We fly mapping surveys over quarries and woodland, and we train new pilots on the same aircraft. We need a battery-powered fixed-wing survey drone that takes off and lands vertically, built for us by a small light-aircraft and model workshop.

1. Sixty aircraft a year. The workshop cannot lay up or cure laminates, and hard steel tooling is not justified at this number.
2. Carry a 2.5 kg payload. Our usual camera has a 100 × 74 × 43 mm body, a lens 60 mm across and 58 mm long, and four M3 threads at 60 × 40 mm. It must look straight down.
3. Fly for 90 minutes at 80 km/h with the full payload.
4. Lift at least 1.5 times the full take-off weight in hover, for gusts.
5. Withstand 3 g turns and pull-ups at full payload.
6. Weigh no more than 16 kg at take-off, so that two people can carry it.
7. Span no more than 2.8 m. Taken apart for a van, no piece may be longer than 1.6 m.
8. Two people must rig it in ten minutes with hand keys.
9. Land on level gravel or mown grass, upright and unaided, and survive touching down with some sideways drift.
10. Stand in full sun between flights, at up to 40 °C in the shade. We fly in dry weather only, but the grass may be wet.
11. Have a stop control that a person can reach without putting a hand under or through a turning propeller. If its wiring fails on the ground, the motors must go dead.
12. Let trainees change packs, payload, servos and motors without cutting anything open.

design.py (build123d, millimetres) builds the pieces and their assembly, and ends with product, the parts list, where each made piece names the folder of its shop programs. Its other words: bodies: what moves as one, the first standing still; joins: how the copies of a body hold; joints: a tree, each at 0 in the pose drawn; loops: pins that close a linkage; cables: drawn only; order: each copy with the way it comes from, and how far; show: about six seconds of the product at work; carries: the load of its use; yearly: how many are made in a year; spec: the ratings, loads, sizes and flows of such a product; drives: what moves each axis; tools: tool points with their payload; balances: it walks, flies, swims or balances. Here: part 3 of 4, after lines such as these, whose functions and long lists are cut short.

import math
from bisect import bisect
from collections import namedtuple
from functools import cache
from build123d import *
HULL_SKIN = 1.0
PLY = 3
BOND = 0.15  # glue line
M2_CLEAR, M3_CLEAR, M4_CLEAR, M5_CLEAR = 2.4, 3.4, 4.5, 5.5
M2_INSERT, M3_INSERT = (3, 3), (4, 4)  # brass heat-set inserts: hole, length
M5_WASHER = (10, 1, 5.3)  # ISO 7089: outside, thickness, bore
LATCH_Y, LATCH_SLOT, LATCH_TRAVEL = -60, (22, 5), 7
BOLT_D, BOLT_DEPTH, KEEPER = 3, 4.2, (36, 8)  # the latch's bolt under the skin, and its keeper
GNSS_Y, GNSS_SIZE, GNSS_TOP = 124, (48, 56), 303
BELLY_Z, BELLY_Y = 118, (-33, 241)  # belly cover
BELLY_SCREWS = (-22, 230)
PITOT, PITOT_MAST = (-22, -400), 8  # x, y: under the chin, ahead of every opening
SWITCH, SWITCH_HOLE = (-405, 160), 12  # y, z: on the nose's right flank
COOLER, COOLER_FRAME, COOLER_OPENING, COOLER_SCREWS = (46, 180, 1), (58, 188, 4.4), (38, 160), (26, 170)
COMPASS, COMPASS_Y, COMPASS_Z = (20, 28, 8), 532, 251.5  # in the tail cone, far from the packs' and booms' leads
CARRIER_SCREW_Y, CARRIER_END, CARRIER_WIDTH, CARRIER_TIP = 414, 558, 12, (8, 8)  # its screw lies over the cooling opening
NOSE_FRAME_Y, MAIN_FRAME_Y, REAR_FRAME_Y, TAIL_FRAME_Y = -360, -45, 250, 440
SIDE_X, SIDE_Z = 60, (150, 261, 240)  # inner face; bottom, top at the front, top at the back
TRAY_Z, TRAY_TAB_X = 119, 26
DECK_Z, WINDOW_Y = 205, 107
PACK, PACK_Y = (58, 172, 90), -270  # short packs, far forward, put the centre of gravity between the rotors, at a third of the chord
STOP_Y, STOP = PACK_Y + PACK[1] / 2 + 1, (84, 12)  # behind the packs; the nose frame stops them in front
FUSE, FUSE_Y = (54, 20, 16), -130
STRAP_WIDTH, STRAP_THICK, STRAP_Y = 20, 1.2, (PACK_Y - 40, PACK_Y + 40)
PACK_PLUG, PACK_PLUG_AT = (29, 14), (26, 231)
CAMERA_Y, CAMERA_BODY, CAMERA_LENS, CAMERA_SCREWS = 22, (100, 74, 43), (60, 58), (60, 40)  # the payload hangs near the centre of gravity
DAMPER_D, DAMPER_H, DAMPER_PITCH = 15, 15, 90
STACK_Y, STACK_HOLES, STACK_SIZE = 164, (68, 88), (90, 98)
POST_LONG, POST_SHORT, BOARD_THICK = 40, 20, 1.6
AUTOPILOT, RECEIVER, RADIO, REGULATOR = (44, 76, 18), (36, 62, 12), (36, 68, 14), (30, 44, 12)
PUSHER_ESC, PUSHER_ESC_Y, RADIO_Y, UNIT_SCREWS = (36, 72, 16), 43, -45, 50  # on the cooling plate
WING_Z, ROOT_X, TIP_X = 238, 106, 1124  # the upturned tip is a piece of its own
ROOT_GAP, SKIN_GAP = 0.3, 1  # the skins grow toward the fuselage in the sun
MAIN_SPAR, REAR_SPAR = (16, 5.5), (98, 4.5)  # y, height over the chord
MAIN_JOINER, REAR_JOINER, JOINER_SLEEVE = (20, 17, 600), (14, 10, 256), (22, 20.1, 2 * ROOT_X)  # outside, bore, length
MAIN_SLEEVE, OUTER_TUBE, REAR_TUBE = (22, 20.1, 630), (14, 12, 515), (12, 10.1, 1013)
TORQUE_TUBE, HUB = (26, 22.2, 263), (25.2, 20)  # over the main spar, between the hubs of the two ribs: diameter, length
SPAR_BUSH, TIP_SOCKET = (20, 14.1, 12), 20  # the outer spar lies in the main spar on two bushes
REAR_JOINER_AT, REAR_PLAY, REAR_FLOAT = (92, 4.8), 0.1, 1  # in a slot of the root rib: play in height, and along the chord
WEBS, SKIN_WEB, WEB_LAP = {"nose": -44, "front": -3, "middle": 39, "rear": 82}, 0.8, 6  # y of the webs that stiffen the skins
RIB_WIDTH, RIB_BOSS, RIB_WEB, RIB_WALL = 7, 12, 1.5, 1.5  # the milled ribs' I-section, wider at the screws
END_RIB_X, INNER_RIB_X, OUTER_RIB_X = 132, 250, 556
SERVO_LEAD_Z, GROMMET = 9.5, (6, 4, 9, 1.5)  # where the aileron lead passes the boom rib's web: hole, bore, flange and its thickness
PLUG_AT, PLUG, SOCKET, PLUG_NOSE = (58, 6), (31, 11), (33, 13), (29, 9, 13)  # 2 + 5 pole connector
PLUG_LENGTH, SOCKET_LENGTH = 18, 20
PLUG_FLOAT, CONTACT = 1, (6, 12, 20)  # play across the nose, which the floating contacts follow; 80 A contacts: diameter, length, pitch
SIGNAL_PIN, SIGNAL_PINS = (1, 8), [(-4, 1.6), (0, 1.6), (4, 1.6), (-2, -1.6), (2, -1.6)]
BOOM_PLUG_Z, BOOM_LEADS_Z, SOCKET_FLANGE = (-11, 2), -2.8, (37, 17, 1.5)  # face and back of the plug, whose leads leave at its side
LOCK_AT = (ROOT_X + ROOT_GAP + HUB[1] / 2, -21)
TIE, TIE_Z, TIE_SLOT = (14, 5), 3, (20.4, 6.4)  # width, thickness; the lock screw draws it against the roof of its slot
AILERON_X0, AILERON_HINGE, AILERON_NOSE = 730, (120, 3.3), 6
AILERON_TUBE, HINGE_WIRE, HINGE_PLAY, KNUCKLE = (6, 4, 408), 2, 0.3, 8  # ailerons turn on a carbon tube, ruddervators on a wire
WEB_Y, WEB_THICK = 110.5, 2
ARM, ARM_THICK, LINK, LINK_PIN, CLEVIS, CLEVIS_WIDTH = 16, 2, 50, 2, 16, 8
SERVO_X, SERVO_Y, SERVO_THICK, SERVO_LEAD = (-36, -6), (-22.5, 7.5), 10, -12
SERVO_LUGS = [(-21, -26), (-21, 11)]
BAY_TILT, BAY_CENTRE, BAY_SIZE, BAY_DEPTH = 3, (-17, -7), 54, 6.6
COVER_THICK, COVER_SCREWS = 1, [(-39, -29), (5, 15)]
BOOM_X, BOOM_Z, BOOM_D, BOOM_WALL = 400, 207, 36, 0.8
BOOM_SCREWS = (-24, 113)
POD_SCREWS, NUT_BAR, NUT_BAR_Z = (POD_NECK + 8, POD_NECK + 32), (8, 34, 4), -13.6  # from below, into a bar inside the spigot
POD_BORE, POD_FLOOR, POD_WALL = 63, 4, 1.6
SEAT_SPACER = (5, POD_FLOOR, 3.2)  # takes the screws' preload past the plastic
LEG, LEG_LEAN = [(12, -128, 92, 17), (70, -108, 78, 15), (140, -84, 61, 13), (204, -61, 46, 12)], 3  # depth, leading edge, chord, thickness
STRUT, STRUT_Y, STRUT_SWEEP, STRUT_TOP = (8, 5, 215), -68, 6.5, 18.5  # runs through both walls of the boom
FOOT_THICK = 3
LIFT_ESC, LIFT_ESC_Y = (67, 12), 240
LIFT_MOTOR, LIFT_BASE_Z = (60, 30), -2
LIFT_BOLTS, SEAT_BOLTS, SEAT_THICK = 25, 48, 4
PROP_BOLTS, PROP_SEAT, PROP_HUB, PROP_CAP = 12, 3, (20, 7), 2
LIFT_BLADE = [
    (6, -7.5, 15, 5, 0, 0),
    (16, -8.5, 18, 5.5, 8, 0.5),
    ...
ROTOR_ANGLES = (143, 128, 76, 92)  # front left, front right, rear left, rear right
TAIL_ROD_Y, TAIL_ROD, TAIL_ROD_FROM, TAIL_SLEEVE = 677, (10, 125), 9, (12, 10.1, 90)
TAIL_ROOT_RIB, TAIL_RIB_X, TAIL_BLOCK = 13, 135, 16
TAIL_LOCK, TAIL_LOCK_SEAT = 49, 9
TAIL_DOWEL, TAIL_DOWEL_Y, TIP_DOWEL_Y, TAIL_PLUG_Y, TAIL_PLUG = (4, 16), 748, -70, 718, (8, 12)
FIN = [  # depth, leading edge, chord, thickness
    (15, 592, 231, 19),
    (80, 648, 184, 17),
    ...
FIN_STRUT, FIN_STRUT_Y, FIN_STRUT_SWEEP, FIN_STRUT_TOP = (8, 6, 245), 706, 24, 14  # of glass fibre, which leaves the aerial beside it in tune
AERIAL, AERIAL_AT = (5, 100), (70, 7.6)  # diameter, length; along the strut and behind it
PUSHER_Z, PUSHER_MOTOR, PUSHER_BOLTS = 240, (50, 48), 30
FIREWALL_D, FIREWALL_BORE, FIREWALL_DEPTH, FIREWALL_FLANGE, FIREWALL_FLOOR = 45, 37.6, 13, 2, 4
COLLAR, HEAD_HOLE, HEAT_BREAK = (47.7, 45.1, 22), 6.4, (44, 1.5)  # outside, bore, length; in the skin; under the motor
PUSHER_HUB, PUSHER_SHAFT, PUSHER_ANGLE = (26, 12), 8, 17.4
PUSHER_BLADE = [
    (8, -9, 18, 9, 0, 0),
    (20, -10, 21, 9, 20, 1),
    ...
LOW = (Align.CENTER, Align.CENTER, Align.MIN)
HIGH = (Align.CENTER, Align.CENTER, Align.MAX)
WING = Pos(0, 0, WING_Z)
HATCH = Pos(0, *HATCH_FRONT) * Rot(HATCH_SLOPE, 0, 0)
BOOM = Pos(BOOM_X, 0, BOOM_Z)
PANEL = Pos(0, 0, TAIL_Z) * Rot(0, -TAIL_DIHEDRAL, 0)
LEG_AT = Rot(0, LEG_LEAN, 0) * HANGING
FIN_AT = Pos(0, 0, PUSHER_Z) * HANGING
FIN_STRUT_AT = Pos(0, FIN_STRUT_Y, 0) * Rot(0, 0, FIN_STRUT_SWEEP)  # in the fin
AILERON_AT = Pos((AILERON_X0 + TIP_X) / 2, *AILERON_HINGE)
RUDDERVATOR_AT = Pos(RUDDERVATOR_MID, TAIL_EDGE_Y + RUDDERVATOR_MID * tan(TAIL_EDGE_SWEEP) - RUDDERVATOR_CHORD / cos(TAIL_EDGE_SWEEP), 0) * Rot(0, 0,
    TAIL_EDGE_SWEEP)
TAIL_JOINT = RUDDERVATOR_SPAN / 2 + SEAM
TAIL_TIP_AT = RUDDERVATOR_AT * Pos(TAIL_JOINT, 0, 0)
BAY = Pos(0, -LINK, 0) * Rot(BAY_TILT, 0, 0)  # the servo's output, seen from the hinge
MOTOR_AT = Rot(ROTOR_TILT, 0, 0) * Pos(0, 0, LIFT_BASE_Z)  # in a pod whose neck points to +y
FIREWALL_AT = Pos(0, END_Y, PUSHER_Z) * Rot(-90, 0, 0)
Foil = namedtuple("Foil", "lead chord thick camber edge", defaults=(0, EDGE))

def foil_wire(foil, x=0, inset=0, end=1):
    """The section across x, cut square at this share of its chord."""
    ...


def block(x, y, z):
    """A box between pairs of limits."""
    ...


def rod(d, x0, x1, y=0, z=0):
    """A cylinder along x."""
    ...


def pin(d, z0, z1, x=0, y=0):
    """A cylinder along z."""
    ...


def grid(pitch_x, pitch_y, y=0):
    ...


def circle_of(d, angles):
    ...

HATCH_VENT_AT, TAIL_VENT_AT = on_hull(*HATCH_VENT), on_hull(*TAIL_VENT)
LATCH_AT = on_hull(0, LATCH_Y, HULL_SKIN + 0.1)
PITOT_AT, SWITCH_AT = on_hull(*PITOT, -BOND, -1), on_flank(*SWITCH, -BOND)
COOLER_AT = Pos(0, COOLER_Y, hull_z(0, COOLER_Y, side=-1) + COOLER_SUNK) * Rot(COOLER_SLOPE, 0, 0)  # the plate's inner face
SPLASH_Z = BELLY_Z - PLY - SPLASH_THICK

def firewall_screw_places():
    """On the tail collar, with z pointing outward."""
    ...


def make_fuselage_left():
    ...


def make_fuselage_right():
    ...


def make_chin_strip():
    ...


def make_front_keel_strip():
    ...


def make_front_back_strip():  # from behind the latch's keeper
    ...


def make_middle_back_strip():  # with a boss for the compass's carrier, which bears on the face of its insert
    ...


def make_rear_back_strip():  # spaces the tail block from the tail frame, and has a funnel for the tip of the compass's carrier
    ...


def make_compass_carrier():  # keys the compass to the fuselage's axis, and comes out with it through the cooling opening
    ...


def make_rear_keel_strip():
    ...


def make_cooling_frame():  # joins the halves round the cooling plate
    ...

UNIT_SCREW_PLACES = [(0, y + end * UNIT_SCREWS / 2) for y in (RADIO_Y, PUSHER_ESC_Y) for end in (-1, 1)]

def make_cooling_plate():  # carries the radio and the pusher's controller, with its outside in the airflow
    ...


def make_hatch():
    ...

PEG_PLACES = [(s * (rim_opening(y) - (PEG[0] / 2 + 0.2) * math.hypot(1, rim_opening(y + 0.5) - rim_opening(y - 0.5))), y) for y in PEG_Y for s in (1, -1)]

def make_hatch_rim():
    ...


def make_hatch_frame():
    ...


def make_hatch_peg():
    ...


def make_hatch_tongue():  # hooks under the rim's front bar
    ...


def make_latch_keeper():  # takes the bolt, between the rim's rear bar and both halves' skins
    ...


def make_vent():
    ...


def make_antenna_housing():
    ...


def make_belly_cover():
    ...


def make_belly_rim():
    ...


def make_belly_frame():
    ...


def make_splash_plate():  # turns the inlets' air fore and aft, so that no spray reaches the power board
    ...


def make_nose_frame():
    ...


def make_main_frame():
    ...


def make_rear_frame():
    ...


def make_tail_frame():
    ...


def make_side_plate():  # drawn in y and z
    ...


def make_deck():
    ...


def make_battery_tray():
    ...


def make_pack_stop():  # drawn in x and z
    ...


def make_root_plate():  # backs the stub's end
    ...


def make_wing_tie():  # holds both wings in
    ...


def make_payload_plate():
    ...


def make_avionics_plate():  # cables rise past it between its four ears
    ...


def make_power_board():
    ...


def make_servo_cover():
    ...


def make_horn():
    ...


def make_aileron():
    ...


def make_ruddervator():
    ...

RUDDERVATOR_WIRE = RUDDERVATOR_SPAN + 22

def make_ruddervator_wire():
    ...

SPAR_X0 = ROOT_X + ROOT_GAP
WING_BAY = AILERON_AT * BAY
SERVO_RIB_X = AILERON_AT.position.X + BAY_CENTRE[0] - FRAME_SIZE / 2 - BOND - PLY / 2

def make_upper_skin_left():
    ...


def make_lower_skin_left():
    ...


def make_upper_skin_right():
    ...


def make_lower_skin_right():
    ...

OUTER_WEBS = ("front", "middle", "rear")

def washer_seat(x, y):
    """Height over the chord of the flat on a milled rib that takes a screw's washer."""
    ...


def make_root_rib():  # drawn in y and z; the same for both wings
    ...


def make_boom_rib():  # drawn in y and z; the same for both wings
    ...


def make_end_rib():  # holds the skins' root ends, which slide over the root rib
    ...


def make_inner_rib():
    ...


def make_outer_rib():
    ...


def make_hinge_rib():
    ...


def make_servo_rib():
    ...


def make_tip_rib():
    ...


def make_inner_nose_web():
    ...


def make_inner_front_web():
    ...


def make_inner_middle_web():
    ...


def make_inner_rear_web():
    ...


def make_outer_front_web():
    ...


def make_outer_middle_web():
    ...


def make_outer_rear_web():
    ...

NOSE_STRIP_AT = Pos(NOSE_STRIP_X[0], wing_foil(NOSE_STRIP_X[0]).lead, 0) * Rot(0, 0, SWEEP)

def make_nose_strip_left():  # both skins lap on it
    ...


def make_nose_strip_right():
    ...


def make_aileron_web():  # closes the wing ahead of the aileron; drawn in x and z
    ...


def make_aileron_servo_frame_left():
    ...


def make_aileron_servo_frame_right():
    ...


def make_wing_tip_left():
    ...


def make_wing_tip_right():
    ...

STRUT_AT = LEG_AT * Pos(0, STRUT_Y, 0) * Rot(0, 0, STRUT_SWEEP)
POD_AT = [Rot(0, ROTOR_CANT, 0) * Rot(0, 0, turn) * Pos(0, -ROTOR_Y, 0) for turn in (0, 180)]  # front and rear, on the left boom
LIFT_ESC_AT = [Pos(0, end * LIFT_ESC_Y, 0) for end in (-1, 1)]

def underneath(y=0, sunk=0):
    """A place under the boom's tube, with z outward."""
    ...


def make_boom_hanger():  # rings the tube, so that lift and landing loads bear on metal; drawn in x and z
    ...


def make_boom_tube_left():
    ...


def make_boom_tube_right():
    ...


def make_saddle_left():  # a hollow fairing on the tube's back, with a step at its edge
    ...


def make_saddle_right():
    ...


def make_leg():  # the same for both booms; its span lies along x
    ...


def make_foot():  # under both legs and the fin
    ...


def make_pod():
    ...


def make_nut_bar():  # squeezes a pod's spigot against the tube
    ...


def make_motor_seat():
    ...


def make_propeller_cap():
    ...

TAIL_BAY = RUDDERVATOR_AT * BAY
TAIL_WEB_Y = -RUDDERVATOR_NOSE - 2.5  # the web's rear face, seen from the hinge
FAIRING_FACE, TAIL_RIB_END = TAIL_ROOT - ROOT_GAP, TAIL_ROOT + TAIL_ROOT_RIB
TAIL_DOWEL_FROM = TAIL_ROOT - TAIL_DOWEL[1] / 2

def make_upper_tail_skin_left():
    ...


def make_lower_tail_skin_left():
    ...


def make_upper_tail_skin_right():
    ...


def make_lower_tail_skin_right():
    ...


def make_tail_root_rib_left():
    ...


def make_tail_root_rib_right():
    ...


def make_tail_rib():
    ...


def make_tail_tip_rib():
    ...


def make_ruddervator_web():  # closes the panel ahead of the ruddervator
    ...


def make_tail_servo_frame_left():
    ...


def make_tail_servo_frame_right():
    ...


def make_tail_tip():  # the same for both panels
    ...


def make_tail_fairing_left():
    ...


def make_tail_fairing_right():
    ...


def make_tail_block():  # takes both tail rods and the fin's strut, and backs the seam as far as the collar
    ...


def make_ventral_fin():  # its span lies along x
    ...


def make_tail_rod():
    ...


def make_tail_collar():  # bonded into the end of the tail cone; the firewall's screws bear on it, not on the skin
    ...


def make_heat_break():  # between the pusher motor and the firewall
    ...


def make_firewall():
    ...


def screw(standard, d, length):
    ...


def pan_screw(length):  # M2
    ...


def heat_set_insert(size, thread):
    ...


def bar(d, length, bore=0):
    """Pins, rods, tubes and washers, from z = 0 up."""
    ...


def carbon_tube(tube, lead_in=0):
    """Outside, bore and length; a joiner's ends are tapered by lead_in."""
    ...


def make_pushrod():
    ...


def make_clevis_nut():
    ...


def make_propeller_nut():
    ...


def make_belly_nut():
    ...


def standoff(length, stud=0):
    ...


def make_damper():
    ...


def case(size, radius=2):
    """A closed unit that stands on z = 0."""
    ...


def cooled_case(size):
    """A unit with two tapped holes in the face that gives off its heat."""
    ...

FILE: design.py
def make_camera():
    with BuildPart() as camera:
        Box(*CAMERA_BODY, align=HIGH)
        fillet(camera.edges().filter_by(Axis.Z), 6)
        with Locations((0, 0, -CAMERA_BODY[2])):
            Cylinder(CAMERA_LENS[0] / 2, CAMERA_LENS[1], align=HIGH)
        with Locations((0, 0, -CAMERA_BODY[2] - CAMERA_LENS[1])):
            Cone(CAMERA_LENS[0] / 2 - 4, 14, 5, align=LOW, mode=Mode.SUBTRACT)
        with Locations(*grid(*CAMERA_SCREWS)):
            Cylinder(1.5, 6, align=HIGH, mode=Mode.SUBTRACT)
    return camera.part


def make_strap():
    width, height = 2 * PACK[0] + 0.1, PACK[2] + PLY + 0.1
    with BuildPart() as strap:
        with BuildSketch(Plane.XZ):
            RectangleRounded(width + 2 * STRAP_THICK, height + 2 * STRAP_THICK, STRAP_THICK + 0.1)
            Rectangle(width, height, mode=Mode.SUBTRACT)
        extrude(amount=STRAP_WIDTH / 2, both=True)
    return strap.part


def make_battery_socket():
    width, height = PACK_PLUG
    with BuildPart() as socket:
        Box(width, height, 14, align=HIGH)
        with Locations((0, 0, -2)):
            Box(width + 4, height + 3, 2, align=LOW)
        Box(width - 2, height - 2, 10, align=HIGH, mode=Mode.SUBTRACT)
    return socket.part


def make_battery_plug():
    width, height = PACK_PLUG
    with BuildPart() as plug:
        Box(width, height, 18, align=LOW)
        Box(width - 1.96, height - 1.96, 9.5, align=HIGH)
    return plug.part


def make_grommet():
    hole, bore, flange, thick = GROMMET
    with BuildPart() as grommet:
        with Locations(*[(0, 0, side * (RIB_WEB + thick) / 2) for side in (1, -1)]):
            Cylinder(flange / 2, thick)
        fillet(grommet.edges(), 0.4 * thick)
        Cylinder(hole / 2, RIB_WEB)
        Hole(bore / 2)
    return grommet.part


def make_socket(flange=None):
    with BuildPart() as socket:
        with BuildSketch():
            SlotOverall(*SOCKET)
        extrude(amount=-SOCKET_LENGTH)
        if flange:
            with BuildSketch():
                SlotOverall(*flange[:2])
            extrude(amount=-flange[2])
        with BuildSketch():
            SlotOverall(PLUG_NOSE[0] + PLUG_FLOAT, PLUG_NOSE[1] + PLUG_FLOAT)
        extrude(amount=-PLUG_NOSE[2], mode=Mode.SUBTRACT)
        chamfer(socket.faces().sort_by(Axis.Z)[-1].inner_wires()[0].edges(), 0.6)
        with Locations((0, 0, -PLUG_NOSE[2])):
            with GridLocations(CONTACT[2], 0, 2, 1):
                Cylinder(CONTACT[0] / 2, CONTACT[1], align=LOW)
            with Locations(*SIGNAL_PINS):
                Cylinder(SIGNAL_PIN[0] / 2, SIGNAL_PIN[1], align=LOW)
    return socket.part


def make_plug(length, back_radius=0):
    with BuildPart() as plug:
        with BuildSketch():
            SlotOverall(*PLUG)
        extrude(amount=length)
        if back_radius:
            fillet(plug.edges().group_by(Axis.Z)[-1], back_radius)
        with BuildSketch():
            SlotOverall(*PLUG_NOSE[:2])
        extrude(amount=-PLUG_NOSE[2])
        chamfer(plug.faces().sort_by(Axis.Z)[0].edges(), 0.6)
        with GridLocations(CONTACT[2], 0, 2, 1):
            Cylinder(CONTACT[0] / 2, PLUG_NOSE[2], align=HIGH, mode=Mode.SUBTRACT)
        with Locations(*SIGNAL_PINS):
            Cylinder(SIGNAL_PIN[0] / 2, PLUG_NOSE[2], align=HIGH, mode=Mode.SUBTRACT)
    return plug.part


def make_tail_socket():
    with BuildPart() as socket:
        Cylinder(TAIL_PLUG[0] / 2, TAIL_PLUG[1], align=HIGH)
        Cylinder(2.6, 5, align=HIGH, mode=Mode.SUBTRACT)
    return socket.part


def make_tail_plug():
    with BuildPart() as plug:
        Cylinder(TAIL_PLUG[0] / 2, TAIL_PLUG[1], align=LOW)
        Cylinder(2.5, 5, align=HIGH)
    return plug.part


def make_pitot():
    with BuildPart() as pitot:
        Cylinder(PITOT_MAST / 2 + 3, 1.5, align=LOW)
        Cylinder(PITOT_MAST / 2, 26, align=LOW)
        Cylinder(PITOT_MAST / 2 - 0.1, 14, align=HIGH)
        with Locations(Pos(0, 0, 22) * Rot(90, 0, 0)):
            Cylinder(2, 24, align=LOW)
    return pitot.part

def make_arming_switch():
    with BuildPart() as switch:
        Cylinder(SWITCH_HOLE / 2 + 1.5, 1.5, align=LOW)
        Cylinder(SWITCH_HOLE / 2 - 2, 3, align=LOW)
        Cylinder(SWITCH_HOLE / 2 - 0.1, 14, align=HIGH)
    return switch.part


def make_latch_case():
    with BuildPart() as latch:
        Box(12, 40, 8, align=HIGH)
        add(block((-2.3, 2.3), (-11, 11), (-BOLT_DEPTH - 2, 1)), mode=Mode.SUBTRACT)
        with Locations(Pos(0, 15, -BOLT_DEPTH) * Rot(90, 0, 0)):
            Cylinder(BOLT_D / 2 + 0.05, 14, mode=Mode.SUBTRACT)
    return latch.part


def make_latch_bolt():
    with BuildPart() as bolt:
        add(block((-2.2, 2.2), (-11 + LATCH_TRAVEL, 11), (-BOLT_DEPTH - 1.9, 3)))
        fillet(bolt.edges().filter_by(Axis.Z), 2.1)
        with Locations(Pos(0, 5, -BOLT_DEPTH) * Rot(-90, 0, 0)):
            Cylinder(BOLT_D / 2, 28.5, align=LOW)
    return bolt.part


def make_lift_controller():  # its heat sink is curved to lie on the boom's wall
    with BuildPart() as controller:
        with BuildSketch(Plane.XZ):
            with Locations((0, -0.2)):
                Circle(BOOM_D / 2 - BOOM_WALL - 0.22)
            Rectangle(LIFT_ESC[1], BOOM_D, mode=Mode.INTERSECT)
        extrude(amount=LIFT_ESC[0] / 2, both=True)
        add(underneath() * pin(3, -8, 0), mode=Mode.SUBTRACT)
    return controller.part


def make_servo_case():
    (x0, x1), (y0, y1), half = SERVO_X, SERVO_Y, SERVO_THICK / 2
    with BuildPart() as servo:
        add(block(SERVO_X, SERVO_Y, (-half, half)))
        fillet(servo.edges().filter_by(Axis.X), 1)
        add(block((SERVO_LUGS[0][0] - 4, SERVO_LUGS[0][0] + 4), (y0 - 6.5, y1 + 6.5), (-1, 1)))
        add(rod(8, x1, x1 + 1.5))
        add(rod(5.06, x1 - 5, x1 + 2), mode=Mode.SUBTRACT)
        add([pin(M2_CLEAR, -2, 2, *at) for at in SERVO_LUGS], mode=Mode.SUBTRACT)
    return servo.part


def make_servo_arm():  # with the 25-tooth output shaft and its screw
    with BuildPart() as arm:
        with BuildSketch(Plane.YZ):
            Polygon((-3.8, 0), (-3, -ARM), (3, -ARM), (3.8, 0), align=None)
            with Locations((0, -ARM)):
                Circle(3)
                Circle(LINK_PIN / 2 + 0.05, mode=Mode.SUBTRACT)
        extrude(amount=ARM_THICK / 2, both=True)
        add([rod(5, SERVO_X[1] - 4.9, 0), rod(8, SERVO_X[1] + 1.7, ARM_THICK / 2), rod(4.5, 0, 2.6)])
    return arm.part


def make_clevis():  # its screw is tight in the cheek under its head and free in the other, so it cannot pinch the fork
    with BuildPart() as clevis:
        with BuildSketch(Plane.YZ):
            Polygon((0, -2.5), (CLEVIS, -2), (CLEVIS, 2), (0, 2.5), align=None)
            Circle(2.5)
            Circle(LINK_PIN / 2, mode=Mode.SUBTRACT)
        extrude(amount=CLEVIS_WIDTH / 2, both=True)
        add(rod(LINK_PIN + 0.1, -CLEVIS_WIDTH, 0), mode=Mode.SUBTRACT)
        add(block((-ARM_THICK / 2 - 0.15, ARM_THICK / 2 + 0.15), (-4, 6.5), (-4, 4)), mode=Mode.SUBTRACT)
        with Locations(Pos(0, CLEVIS, 0) * Rot(90, 0, 0)):
            Cylinder(1, 8, align=LOW, mode=Mode.SUBTRACT)
    return clevis.part


# An outrunner's mounting face lies on z = 0. Its shaft runs in two ball bearings, 6 x 15 x 5.
MOTOR_BEARING, MOTOR_FOOT, MOTOR_CAP = (6, 15, 5), 5, 2.5


def bearing_heights(motor):
    return 1, motor[1] - MOTOR_CAP - 1.5 - MOTOR_BEARING[2]


def motor_base(motor, bolts, thread, angle):
    radius, top = motor[0] / 2 - 3, motor[1] - MOTOR_CAP - 1.5
    with BuildPart() as base:
        with BuildSketch():
            Circle(radius)
            with PolarLocations(radius, 4, angle + 45):
                Circle(radius - 13, mode=Mode.SUBTRACT)
            with PolarLocations(bolts / 2, 4, angle):
                Circle(thread / 2, mode=Mode.SUBTRACT)
        extrude(amount=MOTOR_FOOT)
        Cylinder(10, top, align=LOW)
        Cylinder(MOTOR_BEARING[1] / 2 - 1, top, align=LOW, mode=Mode.SUBTRACT)
        add([pin(MOTOR_BEARING[1], 0, 1 + MOTOR_BEARING[2]), pin(MOTOR_BEARING[1], top - MOTOR_BEARING[2], top)], mode=Mode.SUBTRACT)
    return base.part


def motor_stator(motor):
    radius, z0, z1 = motor[0] / 2 - 4, MOTOR_FOOT + 1.5, motor[1] - MOTOR_CAP - 1.5
    with BuildPart() as stator:
        with Locations((0, 0, (z0 + z1) / 2)):
            Cylinder(radius, z1 - z0 - 4.5)
            Cylinder(radius - 1.5, z1 - z0)
            Cylinder(10, z1 - z0, mode=Mode.SUBTRACT)
            with PolarLocations(radius - 2, 12):
                Box(radius - 10, 1.6, z1 - z0, mode=Mode.SUBTRACT)
    return stator.part


def magnet_ring(motor):
    with BuildPart() as ring:
        with BuildSketch(Plane.XY.offset(MOTOR_FOOT + 0.5)):
            Circle(motor[0] / 2)
            Circle(motor[0] / 2 - 3.6, mode=Mode.SUBTRACT)
        extrude(amount=motor[1] - MOTOR_CAP - MOTOR_FOOT - 0.5)
    return ring.part


def motor_bell(motor, seat, stud, stud_length, bolts=0):
    d, height = motor
    with BuildPart() as bell:
        with Locations((0, 0, height)):
            Cylinder(d / 2, MOTOR_CAP, align=HIGH)
            chamfer(bell.edges().group_by(Axis.Z)[-1], 0.8)
            Cylinder(10, seat, align=LOW)
            Cylinder(stud / 2, seat + stud_length, align=LOW)
            Cylinder(MOTOR_BEARING[0] / 2 - 0.02, height - 0.5, align=HIGH)
        chamfer(bell.edges().group_by(Axis.Z)[-1], 0.5)
        if bolts:
            add([pin(3, height - MOTOR_CAP, height + seat, x) for x in (-bolts / 2, bolts / 2)], mode=Mode.SUBTRACT)
    return bell.part


def propeller(blade, hub, bore, bolts=0):
    """Two blades along x that turn clockwise and lift toward +z; the hub's middle lies on z = 0."""
    sections = [Face(Pos(0, 0, rise) * Rot(-pitch, 0, 0) * foil_wire(Foil(lead, chord, thick, 0.03 if pitch else 0, 0.25), r))
        for r, lead, chord, thick, pitch, rise in blade]
    with BuildPart() as prop:
        loft(sections)
        add(Rot(0, 0, 180) * prop.part)
        Cylinder(hub[0] / 2, hub[1])
        Cylinder(bore / 2, 2 * hub[1], mode=Mode.SUBTRACT)
        if bolts:
            with GridLocations(bolts, 0, 2, 1):
                Cylinder(1.6, 2 * hub[1], mode=Mode.SUBTRACT)
    return prop.part


# ---------------------------------------------------------------- Places

def mirrored(v):
    return Vector(-v.X, v.Y, v.Z)


def both(place, flat="x"):
    """The place on the left and its mirror image, for a piece that is symmetric along its own x, y or z, or mirrored in x."""
    plane = Plane(place)
    x_dir, z_dir = mirrored(plane.x_dir), mirrored(plane.z_dir)
    return [place, Plane(mirrored(plane.origin), -x_dir if flat == "x" else x_dir, -z_dir if flat == "z" else z_dir).location]


def rolled(place):
    """Both places of a piece that is symmetric along its own z."""
    return both(place, "z")


def at_controls(*places, flat="x"):
    """For each place by a hinge: left aileron, right aileron, left ruddervator, right ruddervator."""
    return [copy for place in places for hinge in (WING * AILERON_AT, PANEL * RUDDERVATOR_AT) for copy in both(hinge * place, flat)]


ALONG_X, UPSIDE_DOWN, RIBWISE = Rot(0, 90, 0), Rot(180, 0, 0), Plane.YZ.location
PODS = [copy for pod in POD_AT for copy in both(BOOM * pod)]
CLEVISES = at_controls(Pos(0, -LINK, -ARM), Pos(0, 0, -ARM) * Rot(0, 0, 180))
LUG_PLACES = [BAY * Pos(*at, 1) * UPSIDE_DOWN for at in SERVO_LUGS]
COVER_PLACES = [BAY * Pos(*at, -BAY_DEPTH) * UPSIDE_DOWN for at in COVER_SCREWS]
MOTORS = [pod * MOTOR_AT for pod in PODS]
ROTORS = [motor * Rot(0, 0, angle + (180 if k > 1 else 0)) for k, (motor, angle) in enumerate(zip(MOTORS, ROTOR_ANGLES))]
SEAT_PLACES = [motor * Pos(*at, -SEAT_THICK - POD_FLOOR) * UPSIDE_DOWN for motor in MOTORS for at in circle_of(SEAT_BOLTS, range(45, 360, 90))]
SEAT_WASHER = (7, 0.5, 3.2)
LIFT_SEAT_Z = LIFT_MOTOR[1] + PROP_SEAT
PUSHER = FIREWALL_AT * Pos(0, 0, FIREWALL_FLANGE + HEAT_BREAK[1])
PUSHER_ROTOR = PUSHER * Rot(0, 0, PUSHER_ANGLE)
PUSHER_SEAT, PUSHER_STUD, WASHER = 4, 25, (16, 1.6, 8.4)
PUSHER_HUB_Z = PUSHER_MOTOR[1] + PUSHER_SEAT
PAYLOAD_Z = DECK_Z - DAMPER_H - PLY
AVIONICS_Z = DECK_Z - POST_LONG - PLY
BOARD_Z = AVIONICS_Z - POST_SHORT - BOARD_THICK
BOOM_PLUG_AT = WING * Pos(BOOM_X, PLUG_AT[0], BOOM_PLUG_Z[0]) * Rot(0, 0, 90)
ROOT_PLUG_AT = WING * Pos(ROOT_X, *PLUG_AT) * RIBWISE
TAIL_PLUG_AT = PANEL * Pos(FAIRING_FACE, TAIL_PLUG_Y, 0) * ALONG_X
PACK_PLUG_PLACE = Pos(PACK_PLUG_AT[0], MAIN_FRAME_Y - 2, PACK_PLUG_AT[1]) * Rot(90, 0, 0)
SCREW_SEATS = [WING * Pos(*at, washer_seat(*at)) for at in (LOCK_AT, *[(BOOM_X, y) for y in BOOM_SCREWS])]  # lock, front and rear boom screw
LOCK_SCREW_AT, FRONT_SCREW_AT, REAR_SCREW_AT = (seat * Pos(0, 0, M5_WASHER[1]) for seat in SCREW_SEATS)
CARRIER_SCREW_AT = Pos(0, CARRIER_SCREW_Y, COMPASS_Z) * UPSIDE_DOWN
BOARD_AT = Pos(0, STACK_Y, BOARD_Z + BOARD_THICK) * Rot(0, 180, 0)
RECEIVER_AT, REGULATOR_AT = Pos(19, STACK_Y, DECK_Z) * UPSIDE_DOWN, Pos(-22, STACK_Y, DECK_Z) * UPSIDE_DOWN
RADIO_AT, PUSHER_ESC_AT = COOLER_AT * Pos(0, RADIO_Y, 0), COOLER_AT * Pos(0, PUSHER_ESC_Y, 0)
OUTER_SPAR_X, REAR_SPAR_X = (TIP_X + TIP_SOCKET - 2 - tube[2] for tube in (OUTER_TUBE, REAR_TUBE))
BUSHES_X = (MAIN_JOINER[2] / 2 + 0.5, OUTER_SPAR_X, SPAR_X0 + MAIN_SLEEVE[2] - SPAR_BUSH[2])  # the first is the joiner's stop
FOAM, GNSS_PATCH = 3, (32, 32, 6)


def upright(y):
    """The place of a cross frame."""
    return Pos(0, y + PLY, 0) * Rot(90, 0, 0)


def spar_places(at, x):
    return both(WING * Pos(x, *at) * ALONG_X)


def rib_places(x):
    return rolled(WING * Pos(x, 0, 0) * RIBWISE)


def web_places(y):
    return rolled(WING * Pos(0, y, 0) * Rot(90, 0, 0))


def under_cooler(places):
    return [COOLER_AT * Pos(*at, -COOLER[2]) * UPSIDE_DOWN for at in places]


def foot_place(blade, row):
    return blade * Pos(row[0] + FOOT_THICK / 2, row[1], 0) * RIBWISE


if __name__ == "__main__":
    cap_m3x8, button_m3x8, button_m4x8 = screw("ISO4762", 3, 8), screw("ISO7380", 3, 8), screw("ISO7380", 4, 8)
    button_m3x5 = screw("ISO7380", 3, 5)
    lift_propeller = propeller(LIFT_BLADE, PROP_HUB, 4.05, PROP_BOLTS)
    bearing = bar(MOTOR_BEARING[1], MOTOR_BEARING[2], MOTOR_BEARING[0])

    def copies(piece, places):
        return [place * piece for place in places]

    assembly = Compound(children=[
        Location() * make_fuselage_left(),  # Fuselage left-1
        Location() * make_fuselage_right(),  # Fuselage right-1
        Location() * make_tail_block(),  # Tail block-1
        Location() * make_chin_strip(),  # Chin strip-1
        Location() * make_front_keel_strip(),  # Front keel strip-1
        Location() * make_rear_keel_strip(),  # Rear keel strip-1
        Location() * make_front_back_strip(),  # Front back strip-1
        Location() * make_middle_back_strip(),  # Middle back strip-1
        Location() * make_rear_back_strip(),  # Rear back strip-1
        Pos(0, COMPASS_Y, COMPASS_Z) * UPSIDE_DOWN * case(COMPASS),  # Compass-1
        Pos(0, 0, COMPASS_Z - PLY) * make_compass_carrier(),  # Compass carrier-1
        CARRIER_SCREW_AT * heat_set_insert(M3_INSERT, 3),  # Carrier insert-1
        CARRIER_SCREW_AT * Pos(0, 0, PLY) * button_m3x8,  # Carrier screw-1
        FIN_AT * make_ventral_fin(),  # Ventral fin-1
        FIN_AT * FIN_STRUT_AT * Pos(-FIN_STRUT_TOP, 0, 0) * ALONG_X * carbon_tube(FIN_STRUT),  # Fin strut-1
        PANEL * make_tail_fairing_left(),  # Tail fairing left-1
        both(PANEL)[1] * make_tail_fairing_right(),  # Tail fairing right-1
        HATCH * make_hatch(),  # Hatch-1
        HATCH * make_hatch_frame(),  # Hatch frame-1
        HATCH * make_hatch_tongue(),  # Hatch tongue-1
        *copies(make_hatch_peg(), [HATCH * Pos(*at, 0) for at in PEG_PLACES]),  # Hatch peg
        HATCH * make_hatch_rim(),  # Hatch rim-1
        HATCH * make_latch_keeper(),  # Latch keeper-1
        LATCH_AT * make_latch_case(),  # Latch case-1
        LATCH_AT * make_latch_bolt(),  # Latch bolt-1
        *copies(make_vent(), [place * Pos(0, 0, BOND) for place in (HATCH_VENT_AT, TAIL_VENT_AT)]),  # Vent
        Pos(0, GNSS_Y, GNSS_TOP) * make_antenna_housing(),  # Antenna housing-1
        Pos(0, GNSS_Y, GNSS_TOP - 1.6) * UPSIDE_DOWN * case(GNSS_PATCH),  # Satellite antenna-1
        Location() * make_belly_cover(),  # Belly cover-1
        Pos(0, 0, BELLY_Z - PLY) * make_belly_frame(),  # Belly frame-1
        Pos(0, 0, SPLASH_Z) * make_splash_plate(),  # Splash plate-1
        Pos(0, 0, BELLY_Z) * make_belly_rim(),  # Belly rim-1
        *copies(make_belly_nut(), [Pos(0, y, BELLY_Z + PLY) for y in BELLY_SCREWS]),  # Belly nut
        *copies(screw("ISO4762", 4, 8), [Pos(0, y, BELLY_Z - PLY) * UPSIDE_DOWN for y in BELLY_SCREWS]),  # Belly screw
        PITOT_AT * make_pitot(),  # Pitot probe-1
        SWITCH_AT * make_arming_switch(),  # Arming switch-1
        upright(NOSE_FRAME_Y) * make_nose_frame(),  # Nose frame-1
        upright(MAIN_FRAME_Y) * make_main_frame(),  # Main frame-1
        upright(REAR_FRAME_Y) * make_rear_frame(),  # Rear frame-1
        upright(TAIL_FRAME_Y) * make_tail_frame(),  # Tail frame-1
        *copies(make_side_plate(), [Pos(x, 0, 0) * RIBWISE for x in (SIDE_X, -SIDE_X - PLY)]),  # Side plate
        Pos(0, 0, DECK_Z) * make_deck(),  # Deck-1
        Pos(0, 0, TRAY_Z) * make_battery_tray(),  # Battery tray-1
        Pos(0, 0, TRAY_Z + PLY) * upright(STOP_Y) * make_pack_stop(),  # Pack stop-1
        Pos(0, FUSE_Y, TRAY_Z + PLY) * case(FUSE),  # Main fuse-1
        COOLER_AT * make_cooling_frame(),  # Cooling frame-1
        COOLER_AT * make_cooling_plate(),  # Cooling plate-1
        *copies(heat_set_insert(M3_INSERT, 3), [COOLER_AT * Pos(*at, 0) * UPSIDE_DOWN for at in grid(*COOLER_SCREWS)]),  # Plate insert
        *copies(button_m3x5, under_cooler(grid(*COOLER_SCREWS))),  # Plate screw
        *copies(screw("ISO7380", 3, 6), under_cooler(UNIT_SCREW_PLACES)),  # Unit screw
        *copies(make_root_plate(), [WING * Pos(x, 0, 0) * RIBWISE for x in (ROOT_X - HULL_SKIN - BOND - PLY, HULL_SKIN + BOND - ROOT_X)]),  # Root plate
        WING * Pos(-MAIN_JOINER[2] / 2, *MAIN_SPAR) * ALONG_X * carbon_tube(MAIN_JOINER, 0.8),  # Main joiner-1
        WING * Pos(-ROOT_X, *MAIN_SPAR) * ALONG_X * carbon_tube(JOINER_SLEEVE),  # Joiner sleeve-1
        WING * Pos(-REAR_JOINER[2] / 2, *REAR_JOINER_AT) * ALONG_X * carbon_tube(REAR_JOINER, 1),  # Rear joiner-1
        WING * Pos(0, LOCK_AT[1], TIE_Z) * make_wing_tie(),  # Wing tie-1
        *copies(make_socket(), both(ROOT_PLUG_AT)),  # Wing socket
        *copies(make_socket(SOCKET_FLANGE), both(BOOM_PLUG_AT * Pos(0, 0, -ROOT_GAP))),  # Boom socket
        *copies(make_plug(PLUG_LENGTH), both(ROOT_PLUG_AT * Pos(0, 0, ROOT_GAP))),  # Wing plug
        *copies(make_plug(BOOM_PLUG_Z[1] - BOOM_PLUG_Z[0], 3), both(BOOM_PLUG_AT)),  # Boom plug
        *copies(case(PACK, 4), both(Pos(PACK[0] / 2, PACK_Y, TRAY_Z + PLY))),  # Battery pack
        *copies(make_strap(), [Pos(0, y, TRAY_Z + (PLY + PACK[2]) / 2) for y in STRAP_Y]),  # Battery strap
        *copies(make_battery_socket(), both(PACK_PLUG_PLACE)),  # Battery socket
        *copies(make_battery_plug(), both(PACK_PLUG_PLACE)),  # Battery plug
        *copies(make_damper(), [Pos(*at, DECK_Z - DAMPER_H) for at in grid(DAMPER_PITCH, DAMPER_PITCH, CAMERA_Y)]),  # Damper
        *copies(button_m4x8, [Pos(*at, z) * turn for z, turn in ((DECK_Z + PLY, Rot()), (PAYLOAD_Z, UPSIDE_DOWN)) for at in grid(DAMPER_PITCH, DAMPER_PITCH, CAMERA_Y)]),  # Damper screw
        Pos(0, CAMERA_Y, PAYLOAD_Z) * make_payload_plate(),  # Payload plate-1
        Pos(0, CAMERA_Y, PAYLOAD_Z) * make_camera(),  # Mapping camera-1
        *copies(button_m3x8, [Pos(*at, PAYLOAD_Z + PLY) for at in grid(*CAMERA_SCREWS, CAMERA_Y)]),  # Camera screw
        *copies(standoff(POST_LONG), [Pos(*at, DECK_Z - POST_LONG) for at in grid(*STACK_HOLES, STACK_Y)]),  # Long standoff
        *copies(standoff(POST_SHORT, 6), [Pos(*at, AVIONICS_Z) * UPSIDE_DOWN for at in grid(*STACK_HOLES, STACK_Y)]),  # Short standoff
        *copies(button_m3x8, [Pos(*at, z) * turn for z, turn in ((DECK_Z + PLY, Rot()), (BOARD_Z, UPSIDE_DOWN)) for at in grid(*STACK_HOLES, STACK_Y)]),  # Stack screw
        Pos(0, STACK_Y, AVIONICS_Z) * make_avionics_plate(),  # Avionics plate-1
        Pos(0, STACK_Y, AVIONICS_Z + PLY) * case((*AUTOPILOT[:2], FOAM)),  # Autopilot pad-1
        Pos(0, STACK_Y, AVIONICS_Z + PLY + FOAM) * case(AUTOPILOT, 4),  # Autopilot-1
        BOARD_AT * make_power_board(),  # Power board-1
        RECEIVER_AT * case(RECEIVER),  # Survey receiver-1
        REGULATOR_AT * case(REGULATOR),  # Servo regulator-1
        RADIO_AT * cooled_case(RADIO),  # Mesh radio-1
        FIN_AT * FIN_STRUT_AT * Pos(*AERIAL_AT, 0) * ALONG_X * bar(*AERIAL),  # Radio aerial-1
        PUSHER_ESC_AT * cooled_case(PUSHER_ESC),  # Pusher controller-1

        WING * make_upper_skin_left(),  # Upper skin left-1
        WING * make_upper_skin_right(),  # Upper skin right-1
        WING * make_lower_skin_left(),  # Lower skin left-1
        WING * make_lower_skin_right(),  # Lower skin right-1
        WING * Pos(TIP_X, 0, 0) * make_wing_tip_left(),  # Wing tip left-1
        WING * Pos(-TIP_X, 0, 0) * make_wing_tip_right(),  # Wing tip right-1
        WING * WING_BAY * make_aileron_servo_frame_left(),  # Aileron servo frame left-1
        both(WING * WING_BAY)[1] * make_aileron_servo_frame_right(),  # Aileron servo frame right-1
        *copies(make_root_rib(), rib_places(LOCK_AT[0])),  # Root rib
        *copies(make_boom_rib(), rib_places(BOOM_X)),  # Boom rib
        *copies(make_grommet(), both(WING * Pos(BOOM_X, PLUG_AT[0], SERVO_LEAD_Z) * ALONG_X)),  # Grommet
        *copies(make_end_rib(), rib_places(END_RIB_X)),  # End rib
        *copies(make_inner_rib(), rib_places(INNER_RIB_X)),  # Inner rib
        *copies(make_outer_rib(), rib_places(OUTER_RIB_X)),  # Outer rib
        *copies(make_hinge_rib(), rib_places(AILERON_X0 - PLY / 2)),  # Hinge rib
        *copies(make_servo_rib(), rib_places(SERVO_RIB_X)),  # Servo rib
        *copies(make_tip_rib(), rib_places(TIP_X - PLY / 2)),  # Tip rib
        *copies(make_aileron_web(), web_places(WEB_Y + WEB_THICK / 2)),  # Aileron web
        *copies(make_inner_nose_web(), web_places(WEBS["nose"])),  # Inner nose web
        *copies(make_inner_front_web(), web_places(WEBS["front"])),  # Inner front web
        *copies(make_inner_middle_web(), web_places(WEBS["middle"])),  # Inner middle web
        *copies(make_inner_rear_web(), web_places(WEBS["rear"])),  # Inner rear web
        *copies(make_outer_front_web(), web_places(WEBS["front"])),  # Outer front web
        *copies(make_outer_middle_web(), web_places(WEBS["middle"])),  # Outer middle web
        *copies(make_outer_rear_web(), web_places(WEBS["rear"])),  # Outer rear web
        WING * NOSE_STRIP_AT * make_nose_strip_left(),  # Nose strip left-1
        both(WING * NOSE_STRIP_AT)[1] * make_nose_strip_right(),  # Nose strip right-1
        *copies(carbon_tube(MAIN_SLEEVE), spar_places(MAIN_SPAR, SPAR_X0)),  # Main spar
        *copies(carbon_tube(TORQUE_TUBE), spar_places(MAIN_SPAR, (LOCK_AT[0] + BOOM_X - TORQUE_TUBE[2]) / 2)),  # Torque tube
        *copies(carbon_tube(OUTER_TUBE), spar_places(MAIN_SPAR, OUTER_SPAR_X)),  # Outer spar
        *copies(carbon_tube(SPAR_BUSH), [place for x in BUSHES_X for place in spar_places(MAIN_SPAR, x)]),  # Spar bush
        *copies(carbon_tube(REAR_TUBE), spar_places(REAR_SPAR, REAR_SPAR_X)),  # Rear spar
        *copies(bar(*M5_WASHER), [copy for seat in SCREW_SEATS for copy in both(seat)]),  # Wing washer
        *copies(screw("ISO4762", 5, 20), both(LOCK_SCREW_AT)),  # Lock screw
        *copies(screw("ISO4762", 5, 30), both(FRONT_SCREW_AT)),  # Front boom screw
        *copies(screw("ISO4762", 5, 20), both(REAR_SCREW_AT)),  # Rear boom screw
        *copies(make_aileron(), both(WING * AILERON_AT)),  # Aileron
        *copies(carbon_tube(AILERON_TUBE), spar_places(AILERON_HINGE, AILERON_X0 - 6)),  # Aileron hinge tube

        PANEL * make_upper_tail_skin_left(),  # Upper tail skin left-1
        PANEL * make_lower_tail_skin_left(),  # Lower tail skin left-1
        PANEL * make_tail_root_rib_left(),  # Tail root rib left-1
        PANEL * TAIL_BAY * make_tail_servo_frame_left(),  # Tail servo frame left-1
        both(PANEL)[1] * make_upper_tail_skin_right(),  # Upper tail skin right-1
        both(PANEL)[1] * make_lower_tail_skin_right(),  # Lower tail skin right-1
        both(PANEL)[1] * make_tail_root_rib_right(),  # Tail root rib right-1
        both(PANEL * TAIL_BAY)[1] * make_tail_servo_frame_right(),  # Tail servo frame right-1
        *copies(make_tail_tip(), rolled(PANEL * TAIL_TIP_AT)),  # Tail tip
        *copies(make_tail_rib(), rolled(PANEL * Pos(TAIL_RIB_X, 0, 0) * RIBWISE)),  # Tail rib
        *copies(make_tail_tip_rib(), rolled(PANEL * TAIL_TIP_AT * Pos(-PLY / 2, 0, 0) * RIBWISE)),  # Tail tip rib
        *copies(make_ruddervator_web(), rolled(PANEL * RUDDERVATOR_AT * Pos(0, TAIL_WEB_Y - WEB_THICK / 2, 0) * Rot(90, 0, 0))),  # Ruddervator web
        *copies(carbon_tube(TAIL_SLEEVE), both(PANEL * Pos(TAIL_RIB_END - 3, TAIL_ROD_Y, 0) * ALONG_X)),  # Tail sleeve
        *copies(make_ruddervator(), both(PANEL * RUDDERVATOR_AT)),  # Ruddervator
        *copies(make_ruddervator_wire(), both(PANEL * RUDDERVATOR_AT * Pos(TAIL_JOINT + 8 - RUDDERVATOR_WIRE, 0, 0) * ALONG_X)),  # Ruddervator wire
        *copies(make_tail_rod(), both(PANEL * Pos(TAIL_ROD_FROM, TAIL_ROD_Y, 0) * ALONG_X)),  # Tail rod
        *copies(bar(*TAIL_DOWEL), both(PANEL * Pos(TAIL_DOWEL_FROM, TAIL_DOWEL_Y, 0) * ALONG_X) + both(PANEL * TAIL_TIP_AT * Pos(-6, TIP_DOWEL_Y, 0) * ALONG_X)),  # Tail dowel
        *copies(screw("ISO4762", 3, 12), both(PANEL * Pos(TAIL_LOCK, TAIL_ROD_Y, TAIL_LOCK_SEAT))),  # Tail screw
        *copies(make_tail_socket(), both(TAIL_PLUG_AT)),  # Tail socket
        *copies(make_tail_plug(), both(TAIL_PLUG_AT * Pos(0, 0, ROOT_GAP))),  # Tail plug

        *copies(make_servo_case(), at_controls(BAY, flat="z")),  # Servo case
        *copies(make_servo_arm(), at_controls(Pos(0, -LINK, 0), flat="y")),  # Servo arm
        *copies(make_servo_cover(), at_controls(BAY * Pos(0, 0, -BAY_DEPTH - COVER_THICK / 2), flat="z")),  # Servo cover
        *copies(heat_set_insert(M2_INSERT, 2), at_controls(*LUG_PLACES, *COVER_PLACES)),  # Servo insert
        *copies(pan_screw(5), at_controls(*[place * Pos(0, 0, 2) for place in LUG_PLACES])),  # Servo screw
        *copies(pan_screw(4), at_controls(*[place * Pos(0, 0, COVER_THICK) for place in COVER_PLACES])),  # Cover screw
        *copies(make_horn(), at_controls(RIBWISE, flat="z")),  # Horn

        *copies(make_pushrod(), at_controls(Pos(0, -10, -ARM) * Rot(-90, 0, 0))),  # Pushrod
        *copies(make_clevis(), CLEVISES),  # Clevis
        *copies(make_clevis_nut(), at_controls(Pos(0, CLEVIS - LINK, -ARM) * Rot(-90, 0, 0), Pos(0, -CLEVIS, -ARM) * Rot(90, 0, 0))),  # Clevis nut
        *copies(screw("ISO4762", LINK_PIN, CLEVIS_WIDTH), [clevis * Pos(CLEVIS_WIDTH / 2, 0, 0) * ALONG_X for clevis in CLEVISES]),  # Clevis screw

        BOOM * make_boom_tube_left(),  # Boom tube left-1
        both(BOOM)[1] * make_boom_tube_right(),  # Boom tube right-1
        BOOM * make_saddle_left(),  # Saddle left-1
        both(BOOM)[1] * make_saddle_right(),  # Saddle right-1
        *copies(make_boom_hanger(), [copy for y in BOOM_SCREWS for copy in both(BOOM * Pos(0, y, 0) * Rot(90, 0, 0))]),  # Boom hanger
        *copies(make_leg(), rolled(BOOM * LEG_AT)),  # Leg
        *copies(carbon_tube(STRUT), both(BOOM * STRUT_AT * Pos(-STRUT_TOP, 0, 0) * ALONG_X)),  # Leg strut
        *copies(make_foot(), both(foot_place(BOOM * LEG_AT, LEG[-1]), "y") + [foot_place(FIN_AT, FIN[-1])]),  # Foot
        *copies(make_pod(), PODS),  # Pod
        *copies(make_nut_bar(), [pod * Pos(0, sum(POD_SCREWS) / 2, NUT_BAR_Z) for pod in PODS]),  # Nut bar
        *copies(screw("ISO7380", 3, 10), [pod * underneath(y, -0.05) for y in POD_SCREWS for pod in PODS]),  # Pod screw
        *copies(make_lift_controller(), [copy for place in LIFT_ESC_AT for copy in both(BOOM * place)]),  # Lift controller
        *copies(screw("ISO7380", 3, 6), [copy for place in LIFT_ESC_AT for copy in both(BOOM * place * underneath(0, -0.05))]),  # Controller screw
        *copies(make_motor_seat(), [motor * Pos(0, 0, -SEAT_THICK) for motor in MOTORS]),  # Motor seat
        *copies(bar(*SEAT_SPACER), [place * UPSIDE_DOWN for place in SEAT_PLACES]),  # Seat spacer
        *copies(bar(*SEAT_WASHER), SEAT_PLACES),  # Seat washer
        *copies(screw("ISO4762", 3, 10), [place * Pos(0, 0, SEAT_WASHER[1]) for place in SEAT_PLACES]),  # Seat screw
        *copies(cap_m3x8, [motor * Pos(*at, -SEAT_THICK) * UPSIDE_DOWN for motor in MOTORS for at in circle_of(LIFT_BOLTS, range(0, 360, 90))]),  # Lift motor screw
        *copies(motor_base(LIFT_MOTOR, LIFT_BOLTS, 3, 0), MOTORS),  # Lift motor base
        *copies(motor_stator(LIFT_MOTOR), MOTORS),  # Lift motor stator
        *copies(bearing, [motor * Pos(0, 0, z) for z in bearing_heights(LIFT_MOTOR) for motor in MOTORS]),  # Lift motor bearing
        *copies(magnet_ring(LIFT_MOTOR), ROTORS),  # Lift motor magnet ring
        *copies(motor_bell(LIFT_MOTOR, PROP_SEAT, 4, 5, PROP_BOLTS), ROTORS),  # Lift motor bell
        *copies(lift_propeller, [ROTORS[k] * Pos(0, 0, LIFT_SEAT_Z + PROP_HUB[1] / 2) for k in (0, 3)]),  # Lift propeller CW
        *copies(mirror(lift_propeller, Plane.XZ), [ROTORS[k] * Pos(0, 0, LIFT_SEAT_Z + PROP_HUB[1] / 2) for k in (1, 2)]),  # Lift propeller CCW
        *copies(make_propeller_cap(), [rotor * Pos(0, 0, LIFT_SEAT_Z + PROP_HUB[1]) for rotor in ROTORS]),  # Propeller cap
        *copies(screw("ISO7380", 3, 14), [rotor * Pos(x, 0, LIFT_SEAT_Z + PROP_HUB[1] + PROP_CAP) for x in (-PROP_BOLTS / 2, PROP_BOLTS / 2) for rotor in ROTORS]),  # Propeller screw

        FIREWALL_AT * make_tail_collar(),  # Tail collar-1
        FIREWALL_AT * Pos(0, 0, FIREWALL_FLANGE) * make_heat_break(),  # Heat break-1
        FIREWALL_AT * make_firewall(),  # Firewall-1
        *copies(button_m3x5, firewall_screw_places()),  # Firewall screw
        *copies(screw("ISO4762", 4, 10), [PUSHER * Pos(*at, -FIREWALL_FLOOR - HEAT_BREAK[1]) * UPSIDE_DOWN for at in circle_of(PUSHER_BOLTS, range(45, 360, 90))]),  # Pusher motor screw
        PUSHER * motor_base(PUSHER_MOTOR, PUSHER_BOLTS, 4, 45),  # Pusher motor base-1
        PUSHER * motor_stator(PUSHER_MOTOR),  # Pusher motor stator-1
        *copies(bearing, [PUSHER * Pos(0, 0, z) for z in bearing_heights(PUSHER_MOTOR)]),  # Pusher motor bearing
        PUSHER_ROTOR * magnet_ring(PUSHER_MOTOR),  # Pusher motor magnet ring-1
        PUSHER_ROTOR * motor_bell(PUSHER_MOTOR, PUSHER_SEAT, PUSHER_SHAFT, PUSHER_STUD),  # Pusher motor bell-1
        PUSHER_ROTOR * Pos(0, 0, PUSHER_HUB_Z + PUSHER_HUB[1] / 2) * UPSIDE_DOWN * propeller(PUSHER_BLADE, PUSHER_HUB, PUSHER_SHAFT + 0.05),  # Pusher propeller-1
        PUSHER_ROTOR * Pos(0, 0, PUSHER_HUB_Z + PUSHER_HUB[1]) * bar(*WASHER),  # Propeller washer-1
        PUSHER_ROTOR * Pos(0, 0, PUSHER_HUB_Z + PUSHER_HUB[1] + WASHER[1]) * make_propeller_nut(),  # Propeller nut-1
    ])


# ---------------------------------------------------------------- The product

def made(material, finish, *names):
    return {name: {"folder": name.lower().replace(" ", "_"), "material": material, "finish": finish} for name in names}


def bought(what, material, finish, grams, *threads):
    return {"bought": what, "material": material, "finish": finish, "grams": grams, **({"threads": list(threads)} if threads else {})}


def thread(d, start, end, male=False):
    return {"male": male, "d": d, "pitch": {2: 0.4, 3: 0.5, 4: 0.7, 5: 0.8, 8: 1.25}[d], "from": list(start), "to": list(end)}


def tapped(d, places, z0, z1):
    return [thread(d, (*at, z0), (*at, z1)) for at in places]


def some(name, *numbers):
    return [f"{name}-{n}" for n in numbers]


def four(name, first=1):
    return some(name, *range(first, first + 4))


def spot(place, x=0, y=0, z=0):
    return [round(v, 4) for v in (place * Pos(x, y, z)).position]


def way(place, x=0, y=0, z=0):
    return [round(v, 6) for v in (place * Pos(x, y, z)).position - place.position]


UNIT_HOLES = circle_of(UNIT_SCREWS, (90, 270))
WHITE = "#f0f0f0 paint"
LIFT_UNIT = "brushless outrunner motor 5215, 260 KV, 12S, 38 A, 1.6 kW"
PUSHER_UNIT = "brushless outrunner motor 4230, 180 KV, 12S, 40 A, 1.8 kW"
SERVO_UNIT = "wing servo 30 x 30 x 10, metal gears, 7.4 V, 1.0 N m"
LATCH_UNIT = "spring hatch latch 40 x 12, slide knob"
WING_CONNECTOR = "2 x 80 A on 6 mm contacts and 5 signal poles, all floating"
STRIPS = ["Chin strip", "Front keel strip", "Rear keel strip", "Front back strip", "Middle back strip", "Rear back strip"]
SKIN_WEBS = [*[f"Inner {name} web" for name in WEBS], *[f"Outer {name} web" for name in OUTER_WEBS]]

PIECES = {
    **made("ASA", WHITE, "Fuselage left", "Fuselage right", "Hatch", "Belly cover", "Upper skin left", "Upper skin right", "Lower skin left",
        "Lower skin right"),
    **made("ASA", WHITE, "Upper tail skin left", "Upper tail skin right", "Lower tail skin left", "Lower tail skin right"),
    **made("ASA", WHITE, "Ventral fin", "Wing tip left", "Wing tip right", "Aileron", "Tail fairing left", "Tail fairing right", "Tail tip", "Ruddervator",
        "Saddle left", "Saddle right", "Leg", "Pod"),
    **made("ASA", "white plastic", "Tail root rib left", "Tail root rib right", "Tail block", "Hatch tongue", "Latch keeper", "Servo cover", "Splash plate"),
    **made("ASA", "white plastic", "Aileron servo frame left", "Aileron servo frame right", "Tail servo frame left", "Tail servo frame right"),
    **made("ASA", "white plastic", *STRIPS, *SKIN_WEBS, "Nose strip left", "Nose strip right", "Hatch peg", "Cooling frame"),
    **made("ASA", "black plastic", "Antenna housing", "Vent"),
    **made("plywood", "plywood", "Nose frame", "Main frame", "Rear frame", "Tail frame", "Side plate", "Deck", "Battery tray", "Pack stop",
        "Root plate", "Hatch rim", "Hatch frame", "Belly rim", "Belly frame", "Payload plate", "Avionics plate", "Compass carrier"),
    **made("plywood", "plywood", "End rib", "Inner rib", "Outer rib", "Hinge rib", "Servo rib", "Tip rib", "Aileron web", "Tail rib", "Tail tip rib",
        "Ruddervator web"),
    **made("aluminium 6061-T6", WHITE, "Boom tube left", "Boom tube right"),
    **made("aluminium 6061-T6", "aluminium", "Wing tie", "Root rib", "Boom rib", "Boom hanger", "Horn", "Nut bar", "Tail collar", "Cooling plate"),
    **made("phenolic laminate", "black plastic", "Heat break"),
    **made("aluminium 7075-T6", "aluminium", "Tail rod"),
    **made("aluminium 6061-T6", "black anodised", "Motor seat", "Propeller cap", "Firewall"),
    **made("stainless steel 304", "stainless steel", "Ruddervator wire"),
    **made("rubber EPDM", "light grey rubber", "Foot"),
    **made("FR4", "green", "Power board"),
    **{name: bought(f"carbon fibre tube {d} x {bore} x {length}", "carbon fibre", "black", round(1.55e-3 * math.pi / 4 * (d * d - bore * bore) * length))
       for name, (d, bore, length) in {"Main joiner": MAIN_JOINER, "Rear joiner": REAR_JOINER, "Main spar": MAIN_SLEEVE, "Outer spar": OUTER_TUBE,
           "Rear spar": REAR_TUBE, "Leg strut": STRUT, "Tail sleeve": TAIL_SLEEVE, "Aileron hinge tube": AILERON_TUBE, "Joiner sleeve": JOINER_SLEEVE,
           "Spar bush": SPAR_BUSH}.items()},
    "Torque tube": bought("carbon fibre tube {} x {} x {}, wound at 45 degrees".format(*TORQUE_TUBE), "carbon fibre", "black", 59),
    "Fin strut": bought("glass fibre tube {} x {} x {}".format(*FIN_STRUT), "glass fibre", "white plastic", 10),
    # Every screw has threadlocker or a nylon locking patch, which a standard's name can't say
    **{name: {"bought": size} for name, size in {
        "Belly screw": "ISO4762 M4x8", "Damper screw": "ISO7380 M4x8", "Camera screw": "ISO7380 M3x8", "Stack screw": "ISO7380 M3x8",
        "Seat screw": "ISO4762 M3x10", "Seat washer": "ISO7089 M3", "Lift motor screw": "ISO4762 M3x8", "Controller screw": "ISO7380 M3x6",
        "Pod screw": "ISO7380 M3x10", "Pusher motor screw": "ISO4762 M4x10", "Firewall screw": "ISO7380 M3x5",
        "Plate insert": "INSERT M3x4", "Plate screw": "ISO7380 M3x5", "Unit screw": "ISO7380 M3x6",
        "Carrier insert": "INSERT M3x4", "Carrier screw": "ISO7380 M3x8", "Wing washer": "ISO7089 M5",
        "Servo screw": "ISO7045 M2x5", "Cover screw": "ISO7045 M2x4", "Servo insert": "INSERT M2x3",
        "Pushrod": f"ROD M2x{LINK - 20}", "Clevis nut": "ISO4032 M2", "Clevis screw": "ISO4762 M2x8", "Tail dowel": "ISO2338 4x16",
        "Propeller washer": "ISO7089 M8", "Propeller nut": "ISO7040 M8"}.items()},
    **{name: {"bought": size, "finish": "blackened steel"} for name, size in {
        "Lock screw": "ISO4762 M5x20", "Front boom screw": "ISO4762 M5x30", "Rear boom screw": "ISO4762 M5x20", "Tail screw": "ISO4762 M3x12",
        "Propeller screw": "ISO7380 M3x14"}.items()},
    "Lift motor base": bought(LIFT_UNIT, "aluminium 7075", "black anodised", 30, *tapped(3, circle_of(LIFT_BOLTS, range(0, 360, 90)), 0, MOTOR_FOOT)),
    "Lift motor stator": bought(LIFT_UNIT, "copper on silicon steel", "copper", 112),
    "Lift motor bearing": bought(LIFT_UNIT, "bearing steel", "steel", 4),
    "Lift motor magnet ring": bought(LIFT_UNIT, "steel with magnets", "black", 58),
    "Lift motor bell": bought(LIFT_UNIT, "aluminium and steel", "aluminium", 27,
        *tapped(3, circle_of(PROP_BOLTS, (0, 180)), LIFT_SEAT_Z, LIFT_MOTOR[1] - MOTOR_CAP)),
    "Pusher motor base": bought(PUSHER_UNIT, "aluminium 7075", "black anodised", 32, *tapped(4, circle_of(PUSHER_BOLTS, range(45, 360, 90)), 0, MOTOR_FOOT)),
    "Pusher motor stator": bought(PUSHER_UNIT, "copper on silicon steel", "copper", 160),
    "Pusher motor bearing": bought(PUSHER_UNIT, "bearing steel", "steel", 4),
    "Pusher motor magnet ring": bought(PUSHER_UNIT, "steel with magnets", "black", 85),
    "Pusher motor bell": bought(PUSHER_UNIT, "aluminium and steel", "black anodised", 36,
        thread(8, (0, 0, PUSHER_HUB_Z + 10), (0, 0, PUSHER_HUB_Z + PUSHER_STUD), male=True)),
    "Lift propeller CW": bought("carbon propeller 15.5 x 5.3 inch, clockwise", "carbon fibre", "#3c3c40 plastic", 28),
    "Lift propeller CCW": bought("carbon propeller 15.5 x 5.3 inch, anticlockwise", "carbon fibre", "#3c3c40 plastic", 28),
    "Pusher propeller": bought("carbon propeller 17 x 10 inch, reverse pitch", "carbon fibre", "#1c1c22 plastic", 48),
    "Lift controller": bought("brushless speed controller 12S 40 A, current-limiting, opto-isolated, for a 34 mm tube", "aluminium", "black anodised", 45,
        thread(3, (0, 0, BOOM_WALL - BOOM_D / 2), (0, 0, 8 - BOOM_D / 2))),
    "Pusher controller": bought("brushless speed controller 12S 60 A, current-limiting, opto-isolated", "aluminium", "black anodised", 70,
        *tapped(3, UNIT_HOLES, 0, 6)),
    "Seat spacer": bought(f"round spacer 3.2 x 5 x {POD_FLOOR}", "aluminium", "aluminium", 0.13),
    "Grommet": {**bought("rubber grommet for a 6 mm hole, 6 x 4, 1.5 mm panel", "rubber", "black rubber", 0.23), "flexible": True},
    "Servo case": bought(SERVO_UNIT, "aluminium", "aluminium", 21),
    "Servo arm": bought(SERVO_UNIT, "aluminium", "red anodised", 2),
    "Clevis": bought("clevis M2 with a tapped cheek", "aluminium", "black anodised", 1, thread(2, (0, CLEVIS, 0), (0, CLEVIS - 8, 0)),
        thread(2, (CLEVIS_WIDTH / 2, 0, 0), (ARM_THICK / 2 + 0.15, 0, 0))),
    "Latch case": bought(LATCH_UNIT, "PA6", "black plastic", 4),
    "Latch bolt": bought(LATCH_UNIT, "steel", "black", 3),
    "Battery pack": bought("lithium-ion battery pack 6S 22.2 V 22 Ah, with protection board and thermistor", "lithium cells", "#28406c plastic", 2050),
    "Battery strap": {**bought("hook-and-loop battery strap 20 x 500", "fabric", "black", 9), "flexible": True},
    "Main fuse": bought("MIDI fuse 175 A 58 V in its holder", "PA6", "black plastic", 25),
    "Battery socket": bought("keyed 2-pole panel socket, 8 mm contacts, 120 A, 250 A for a minute", "PA6", "black plastic", 20),
